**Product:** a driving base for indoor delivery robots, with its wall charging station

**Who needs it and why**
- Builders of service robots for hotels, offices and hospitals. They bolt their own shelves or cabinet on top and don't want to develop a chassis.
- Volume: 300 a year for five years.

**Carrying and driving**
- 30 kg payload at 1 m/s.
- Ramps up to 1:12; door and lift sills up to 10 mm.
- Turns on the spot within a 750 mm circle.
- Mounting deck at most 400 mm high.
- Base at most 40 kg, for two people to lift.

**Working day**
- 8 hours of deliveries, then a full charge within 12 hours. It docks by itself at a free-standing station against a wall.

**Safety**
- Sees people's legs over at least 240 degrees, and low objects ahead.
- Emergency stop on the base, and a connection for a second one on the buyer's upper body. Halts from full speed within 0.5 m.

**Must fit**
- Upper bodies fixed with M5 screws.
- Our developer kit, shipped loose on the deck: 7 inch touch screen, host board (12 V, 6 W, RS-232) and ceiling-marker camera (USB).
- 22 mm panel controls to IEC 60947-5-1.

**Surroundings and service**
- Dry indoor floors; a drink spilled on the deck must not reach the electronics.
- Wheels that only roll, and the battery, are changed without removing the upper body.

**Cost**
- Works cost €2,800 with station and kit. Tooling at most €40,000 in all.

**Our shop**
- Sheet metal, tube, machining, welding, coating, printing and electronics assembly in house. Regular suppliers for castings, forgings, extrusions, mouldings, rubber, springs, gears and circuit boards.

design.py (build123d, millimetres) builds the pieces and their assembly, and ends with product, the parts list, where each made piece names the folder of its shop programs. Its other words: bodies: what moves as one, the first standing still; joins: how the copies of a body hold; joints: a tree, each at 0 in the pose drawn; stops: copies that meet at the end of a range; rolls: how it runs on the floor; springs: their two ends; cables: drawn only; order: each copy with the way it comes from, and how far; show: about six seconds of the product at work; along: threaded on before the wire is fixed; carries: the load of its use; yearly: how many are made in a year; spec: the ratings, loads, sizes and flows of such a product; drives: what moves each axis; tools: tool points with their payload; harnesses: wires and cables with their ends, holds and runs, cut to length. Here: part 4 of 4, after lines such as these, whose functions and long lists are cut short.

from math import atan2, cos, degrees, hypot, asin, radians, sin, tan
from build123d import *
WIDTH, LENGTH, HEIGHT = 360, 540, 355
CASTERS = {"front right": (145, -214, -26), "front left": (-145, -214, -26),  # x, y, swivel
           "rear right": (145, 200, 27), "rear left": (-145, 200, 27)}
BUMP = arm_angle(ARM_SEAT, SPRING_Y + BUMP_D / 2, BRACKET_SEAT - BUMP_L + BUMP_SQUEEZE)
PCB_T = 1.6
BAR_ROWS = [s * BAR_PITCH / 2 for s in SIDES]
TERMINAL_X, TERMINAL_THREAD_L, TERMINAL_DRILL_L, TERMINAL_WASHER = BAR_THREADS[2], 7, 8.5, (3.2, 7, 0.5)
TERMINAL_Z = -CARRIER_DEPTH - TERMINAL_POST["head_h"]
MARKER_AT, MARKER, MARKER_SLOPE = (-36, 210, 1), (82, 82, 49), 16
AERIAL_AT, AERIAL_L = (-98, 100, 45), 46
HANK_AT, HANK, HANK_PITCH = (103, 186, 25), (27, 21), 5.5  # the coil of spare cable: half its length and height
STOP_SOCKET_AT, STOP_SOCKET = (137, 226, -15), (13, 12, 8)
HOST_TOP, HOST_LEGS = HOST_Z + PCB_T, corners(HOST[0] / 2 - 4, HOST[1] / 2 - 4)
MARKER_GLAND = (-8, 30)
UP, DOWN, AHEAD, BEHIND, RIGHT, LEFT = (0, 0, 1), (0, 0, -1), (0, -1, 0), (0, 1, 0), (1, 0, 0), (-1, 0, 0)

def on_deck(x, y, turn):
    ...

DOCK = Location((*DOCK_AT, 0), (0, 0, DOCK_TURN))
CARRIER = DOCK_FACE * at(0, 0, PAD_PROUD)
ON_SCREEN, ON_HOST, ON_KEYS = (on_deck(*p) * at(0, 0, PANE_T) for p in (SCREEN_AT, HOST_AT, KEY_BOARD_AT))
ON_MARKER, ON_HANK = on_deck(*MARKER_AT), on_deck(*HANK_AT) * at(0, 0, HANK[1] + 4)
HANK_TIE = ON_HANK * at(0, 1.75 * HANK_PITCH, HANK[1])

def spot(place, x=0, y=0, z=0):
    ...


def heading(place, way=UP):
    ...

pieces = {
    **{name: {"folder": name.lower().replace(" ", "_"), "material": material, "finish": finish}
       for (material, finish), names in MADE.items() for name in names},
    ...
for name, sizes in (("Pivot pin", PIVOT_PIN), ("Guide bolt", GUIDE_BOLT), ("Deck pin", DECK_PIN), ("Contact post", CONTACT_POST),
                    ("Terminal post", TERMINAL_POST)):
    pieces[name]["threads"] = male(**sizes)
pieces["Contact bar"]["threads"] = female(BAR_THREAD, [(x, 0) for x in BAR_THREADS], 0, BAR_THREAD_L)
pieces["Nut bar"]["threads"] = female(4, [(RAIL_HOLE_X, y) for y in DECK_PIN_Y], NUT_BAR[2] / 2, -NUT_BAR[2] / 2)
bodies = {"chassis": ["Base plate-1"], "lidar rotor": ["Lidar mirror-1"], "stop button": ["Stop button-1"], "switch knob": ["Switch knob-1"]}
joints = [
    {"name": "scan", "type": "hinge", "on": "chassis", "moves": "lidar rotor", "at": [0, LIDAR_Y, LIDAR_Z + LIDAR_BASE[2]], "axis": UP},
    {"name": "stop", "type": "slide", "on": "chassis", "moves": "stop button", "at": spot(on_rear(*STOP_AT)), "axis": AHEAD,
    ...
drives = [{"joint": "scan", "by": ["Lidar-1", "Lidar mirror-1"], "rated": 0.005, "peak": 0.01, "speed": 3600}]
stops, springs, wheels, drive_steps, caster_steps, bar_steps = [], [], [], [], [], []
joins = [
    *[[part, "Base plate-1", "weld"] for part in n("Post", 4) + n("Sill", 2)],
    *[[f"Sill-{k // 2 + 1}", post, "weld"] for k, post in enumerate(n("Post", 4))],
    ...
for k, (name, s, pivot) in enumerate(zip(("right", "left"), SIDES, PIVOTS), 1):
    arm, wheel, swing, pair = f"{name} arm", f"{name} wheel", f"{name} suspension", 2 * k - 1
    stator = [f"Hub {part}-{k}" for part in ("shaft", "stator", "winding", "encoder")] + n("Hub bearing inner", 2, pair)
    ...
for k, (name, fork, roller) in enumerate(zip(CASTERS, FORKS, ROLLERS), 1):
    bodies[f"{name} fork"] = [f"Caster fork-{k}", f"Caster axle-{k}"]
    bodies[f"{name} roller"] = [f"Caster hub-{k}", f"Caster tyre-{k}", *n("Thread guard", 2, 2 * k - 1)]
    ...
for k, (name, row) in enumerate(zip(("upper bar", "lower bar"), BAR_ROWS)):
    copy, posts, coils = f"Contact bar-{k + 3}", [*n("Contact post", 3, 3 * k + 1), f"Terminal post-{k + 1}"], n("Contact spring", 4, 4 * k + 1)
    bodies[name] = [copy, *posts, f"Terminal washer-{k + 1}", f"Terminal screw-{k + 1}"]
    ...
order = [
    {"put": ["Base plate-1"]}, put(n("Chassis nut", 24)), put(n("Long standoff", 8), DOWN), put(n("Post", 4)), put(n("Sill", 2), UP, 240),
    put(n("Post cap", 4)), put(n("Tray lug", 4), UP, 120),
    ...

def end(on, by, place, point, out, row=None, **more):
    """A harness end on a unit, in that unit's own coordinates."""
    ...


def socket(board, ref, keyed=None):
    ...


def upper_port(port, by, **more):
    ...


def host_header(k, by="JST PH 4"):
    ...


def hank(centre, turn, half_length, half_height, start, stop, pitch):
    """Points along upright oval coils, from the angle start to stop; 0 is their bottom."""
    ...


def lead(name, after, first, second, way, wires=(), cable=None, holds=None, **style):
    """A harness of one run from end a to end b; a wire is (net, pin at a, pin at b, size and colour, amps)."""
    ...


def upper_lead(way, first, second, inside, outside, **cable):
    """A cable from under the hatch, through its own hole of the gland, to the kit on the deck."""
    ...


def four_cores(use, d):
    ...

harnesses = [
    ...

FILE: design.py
    # Its lugs are screwed to the terminal posts on the bench, and its plug goes in ahead of the carrier.
    {"name": "Dock bars", "after": "Terminal screw-1",
     "ends": {"board": {**socket("Dock", "J2"), "after": "@dock contacts"},
              **{pole: end(f"Terminal screw-{k}", "ring M3", CARRIER, (TERMINAL_X, y, TERMINAL_Z), RIGHT, DOWN)
                 for pole, k, y in zip(("plus", "minus"), (1, 2), BAR_ROWS)}},
     "runs": [["board", 145, spot(DOCK, 52, -12, 86), spot(DOCK, 74, -8, 116), spot(DOCK, 54, -8, 142), "plus"],
              ["board", 95, spot(DOCK, 44, -12, 88), spot(DOCK, 58, -10, 104), spot(DOCK, 44, -10, 118), "minus"]],
     "wires": [["BAR", "board.1", "plus.1", "AWG20 silicone red", 3], ["RETURN", "board.3", "minus.1", "AWG20 silicone black", 3]]},
    # The plugs pass the open gland one by one; its slit insert then goes round the four cables, and the cap nut grips and seals them.
    upper_lead("marker", upper_port("marker", "USB-A"), end("Marker camera-1", "lead", ON_MARKER, (MARKER[0] / 2 + 12, *MARKER_GLAND), RIGHT),
               [160, [26, 196, 280], [36, 200, 318]],
               [[54.5, 200.5, 392], *hank((70, 213, 406), 39, 20, 20, 270, 89, 0), *hank((62, 238, 392), 0, 23, 33, 0, 811, -5.5)[::-1],
                [48, 233, 361], [41, 219, 372], [33, 207, 382]], kind="black USB cable", amps=0.4),
    upper_lead("host data", upper_port("host", "pluggable 3.81 3", keyed="by reach"), host_header(2, "JST PH 3"),
               [170, [18, 172, 274], [32, 182, 316]], [[54, 191, 391], [52, 176, 406], [48, 140, 404]], kind="3x0.14 cable",
               cores=[["TXD>host RXD", "1", "2", "white", 0.01], ["RXD>host TXD", "2", "1", "green", 0.01], ["GND", "3", "3", "black", 0.01]]),
    upper_lead("host supply", socket("Power", "J9"), host_header(4, "JST XH 4"), [200, [76, 112, 312], [64, 158, 326]],
               [[63, 193, 390], [72, 194, 401], [84, 196, 404], *hank(spot(ON_HANK), HANK_AT[2], *HANK, -90, 901, HANK_PITCH)[::-1],
                [78, 169, 395], [77, 154, 404], [76, 133, 400]], kind="2x0.34 cable",
               cores=[["+12V", "1", "1", "red", 0.5], ["GND", "2", "4", "black", 0.5]]),
    upper_lead("stop", socket("Power", "J10", "in series with the rear button's"),
               end("Stop socket-1", "lead", on_deck(*STOP_SOCKET_AT), (-STOP_SOCKET[0] / 2, 0, STOP_SOCKET[2] / 2), LEFT),
               [225, [50, 104, 310], [78, 170, 326], [72, 198, 330]],
               [[63, 201, 388], [72, 205, 396], [84, 211, 392], [96, 217, 376], [108, 223, 368], [120, 228, 369],
                *[[126 + 18 * cos(radians(a)), 248 + 18 * sin(radians(a)), max(368 - a / 12, 359)] for a in range(-60, 241, 30)]], kind="2x0.25 cable",
               cores=[["STOP_B", "1", "1", "red", 0.25], ["COIL_P", "2", "2", "black", 0.25]]),
    lead("Key board cable", "Screen-1", host_header(7), end("Key header-1", "JST PH 4", ON_KEYS, (0, 0, PCB_T + 8), UP, RIGHT),
         [75, [102, 114, 398]], cable=four_cores("keys", 4)),
    lead("Speaker lead", "Screen-1", host_header(8, "JST PH 2"), {"by": "open", "at": [-62, 92, 422], "out": [0.4, 0, -1]}, [50],
         [("SPK+", 1, 1, "AWG24 red", 0.3), ("SPK-", 2, 2, "AWG24 black", 0.3)], cover="twisted"),
    lead("Host antenna cable", "Screen-1", end("Host board-1", "solder", ON_HOST, (-28, 17, HOST_TOP + 0.8), (-1, 0, 0.5)),
         end("Host antenna-1", "lead", on_deck(*AERIAL_AT), (AERIAL_L / 2, 0, 0.8), RIGHT),
         [238, [-40, 104, 381], [-68, 84, 379], [-76, 58, 368], [-62, 42, 360], [-42, 52, 359], [-38, 90, 359], [-46, 114, 359], [-66, 122, 359]],
         cable={"kind": "coax", "d": 1.1, "amps": 0.01}),
]


# A twist tie holds the three turns of the supply cable's coil.
TIE_LOOP = [(3, 13, DOWN), (0.7, 6, DOWN), (5, 3.2, BEHIND), (8.7, 0, DOWN), (5, -3.2, AHEAD),
            (-5, -3.2, AHEAD), (-8.7, 0, UP), (-5, 3.2, BEHIND), (-0.7, 6, UP), (-3, 13, UP)]
cables = [{"d": 1.4, "finish": "white plastic", "through": [["chassis", spot(HANK_TIE, 0, y, z), heading(HANK_TIE, way)] for y, z, way in TIE_LOOP]}]


def swivels(lead):
    """Each caster's swivel with its wheel pointing lead degrees from the nose."""
    return {f"{name} swivel": lead - turn for name, (_, _, turn) in CASTERS.items()}


product = {
    "name": "Indoor delivery robot base",
    "yearly": 300,
    "pieces": pieces, "bodies": bodies, "joins": joins, "joints": joints, "stops": stops, "springs": springs, "drives": drives,
    "rolls": {"along": AHEAD, "wheels": wheels},
    "tools": [{"on": "Deck-1", "at": [0, 0, HEIGHT], "payload_kg": 30}],
    "carries": [{"on": ["Deck-1"], "newtons": 300}],
    "harnesses": harnesses, "cables": cables,
    "order": order,
    "show": [
        {"move": {"main switch": 90, "scan": 360}, "seconds": 0.5},
        {"move": {"roll": 80, "scan": 1080, **swivels(180)}, "seconds": 0.9},
        {"move": {"roll": 600, "scan": 2520}, "seconds": 1.6},
        {"move": {"right suspension": BUMP, "left suspension": BUMP}, "seconds": 0.4},
        {"move": {"right suspension": 0, "left suspension": 0}, "seconds": 0.4},
        {"move": {"roll": 520, "scan": 3240, **swivels(0)}, "seconds": 0.9},
        {"move": {"roll": 0, "scan": 4680}, "seconds": 1.6},
    ],
    # The mass is an estimate: 34 kg for the robot, 2.5 kg for dock and kit.
    # The watts are those at full rating; the hours are those at the 50 W that a day's deliveries draw on average.
    "spec": {"grams": 36500, "volts": 25.6, "watts": 340, "run_hours": 8},
}
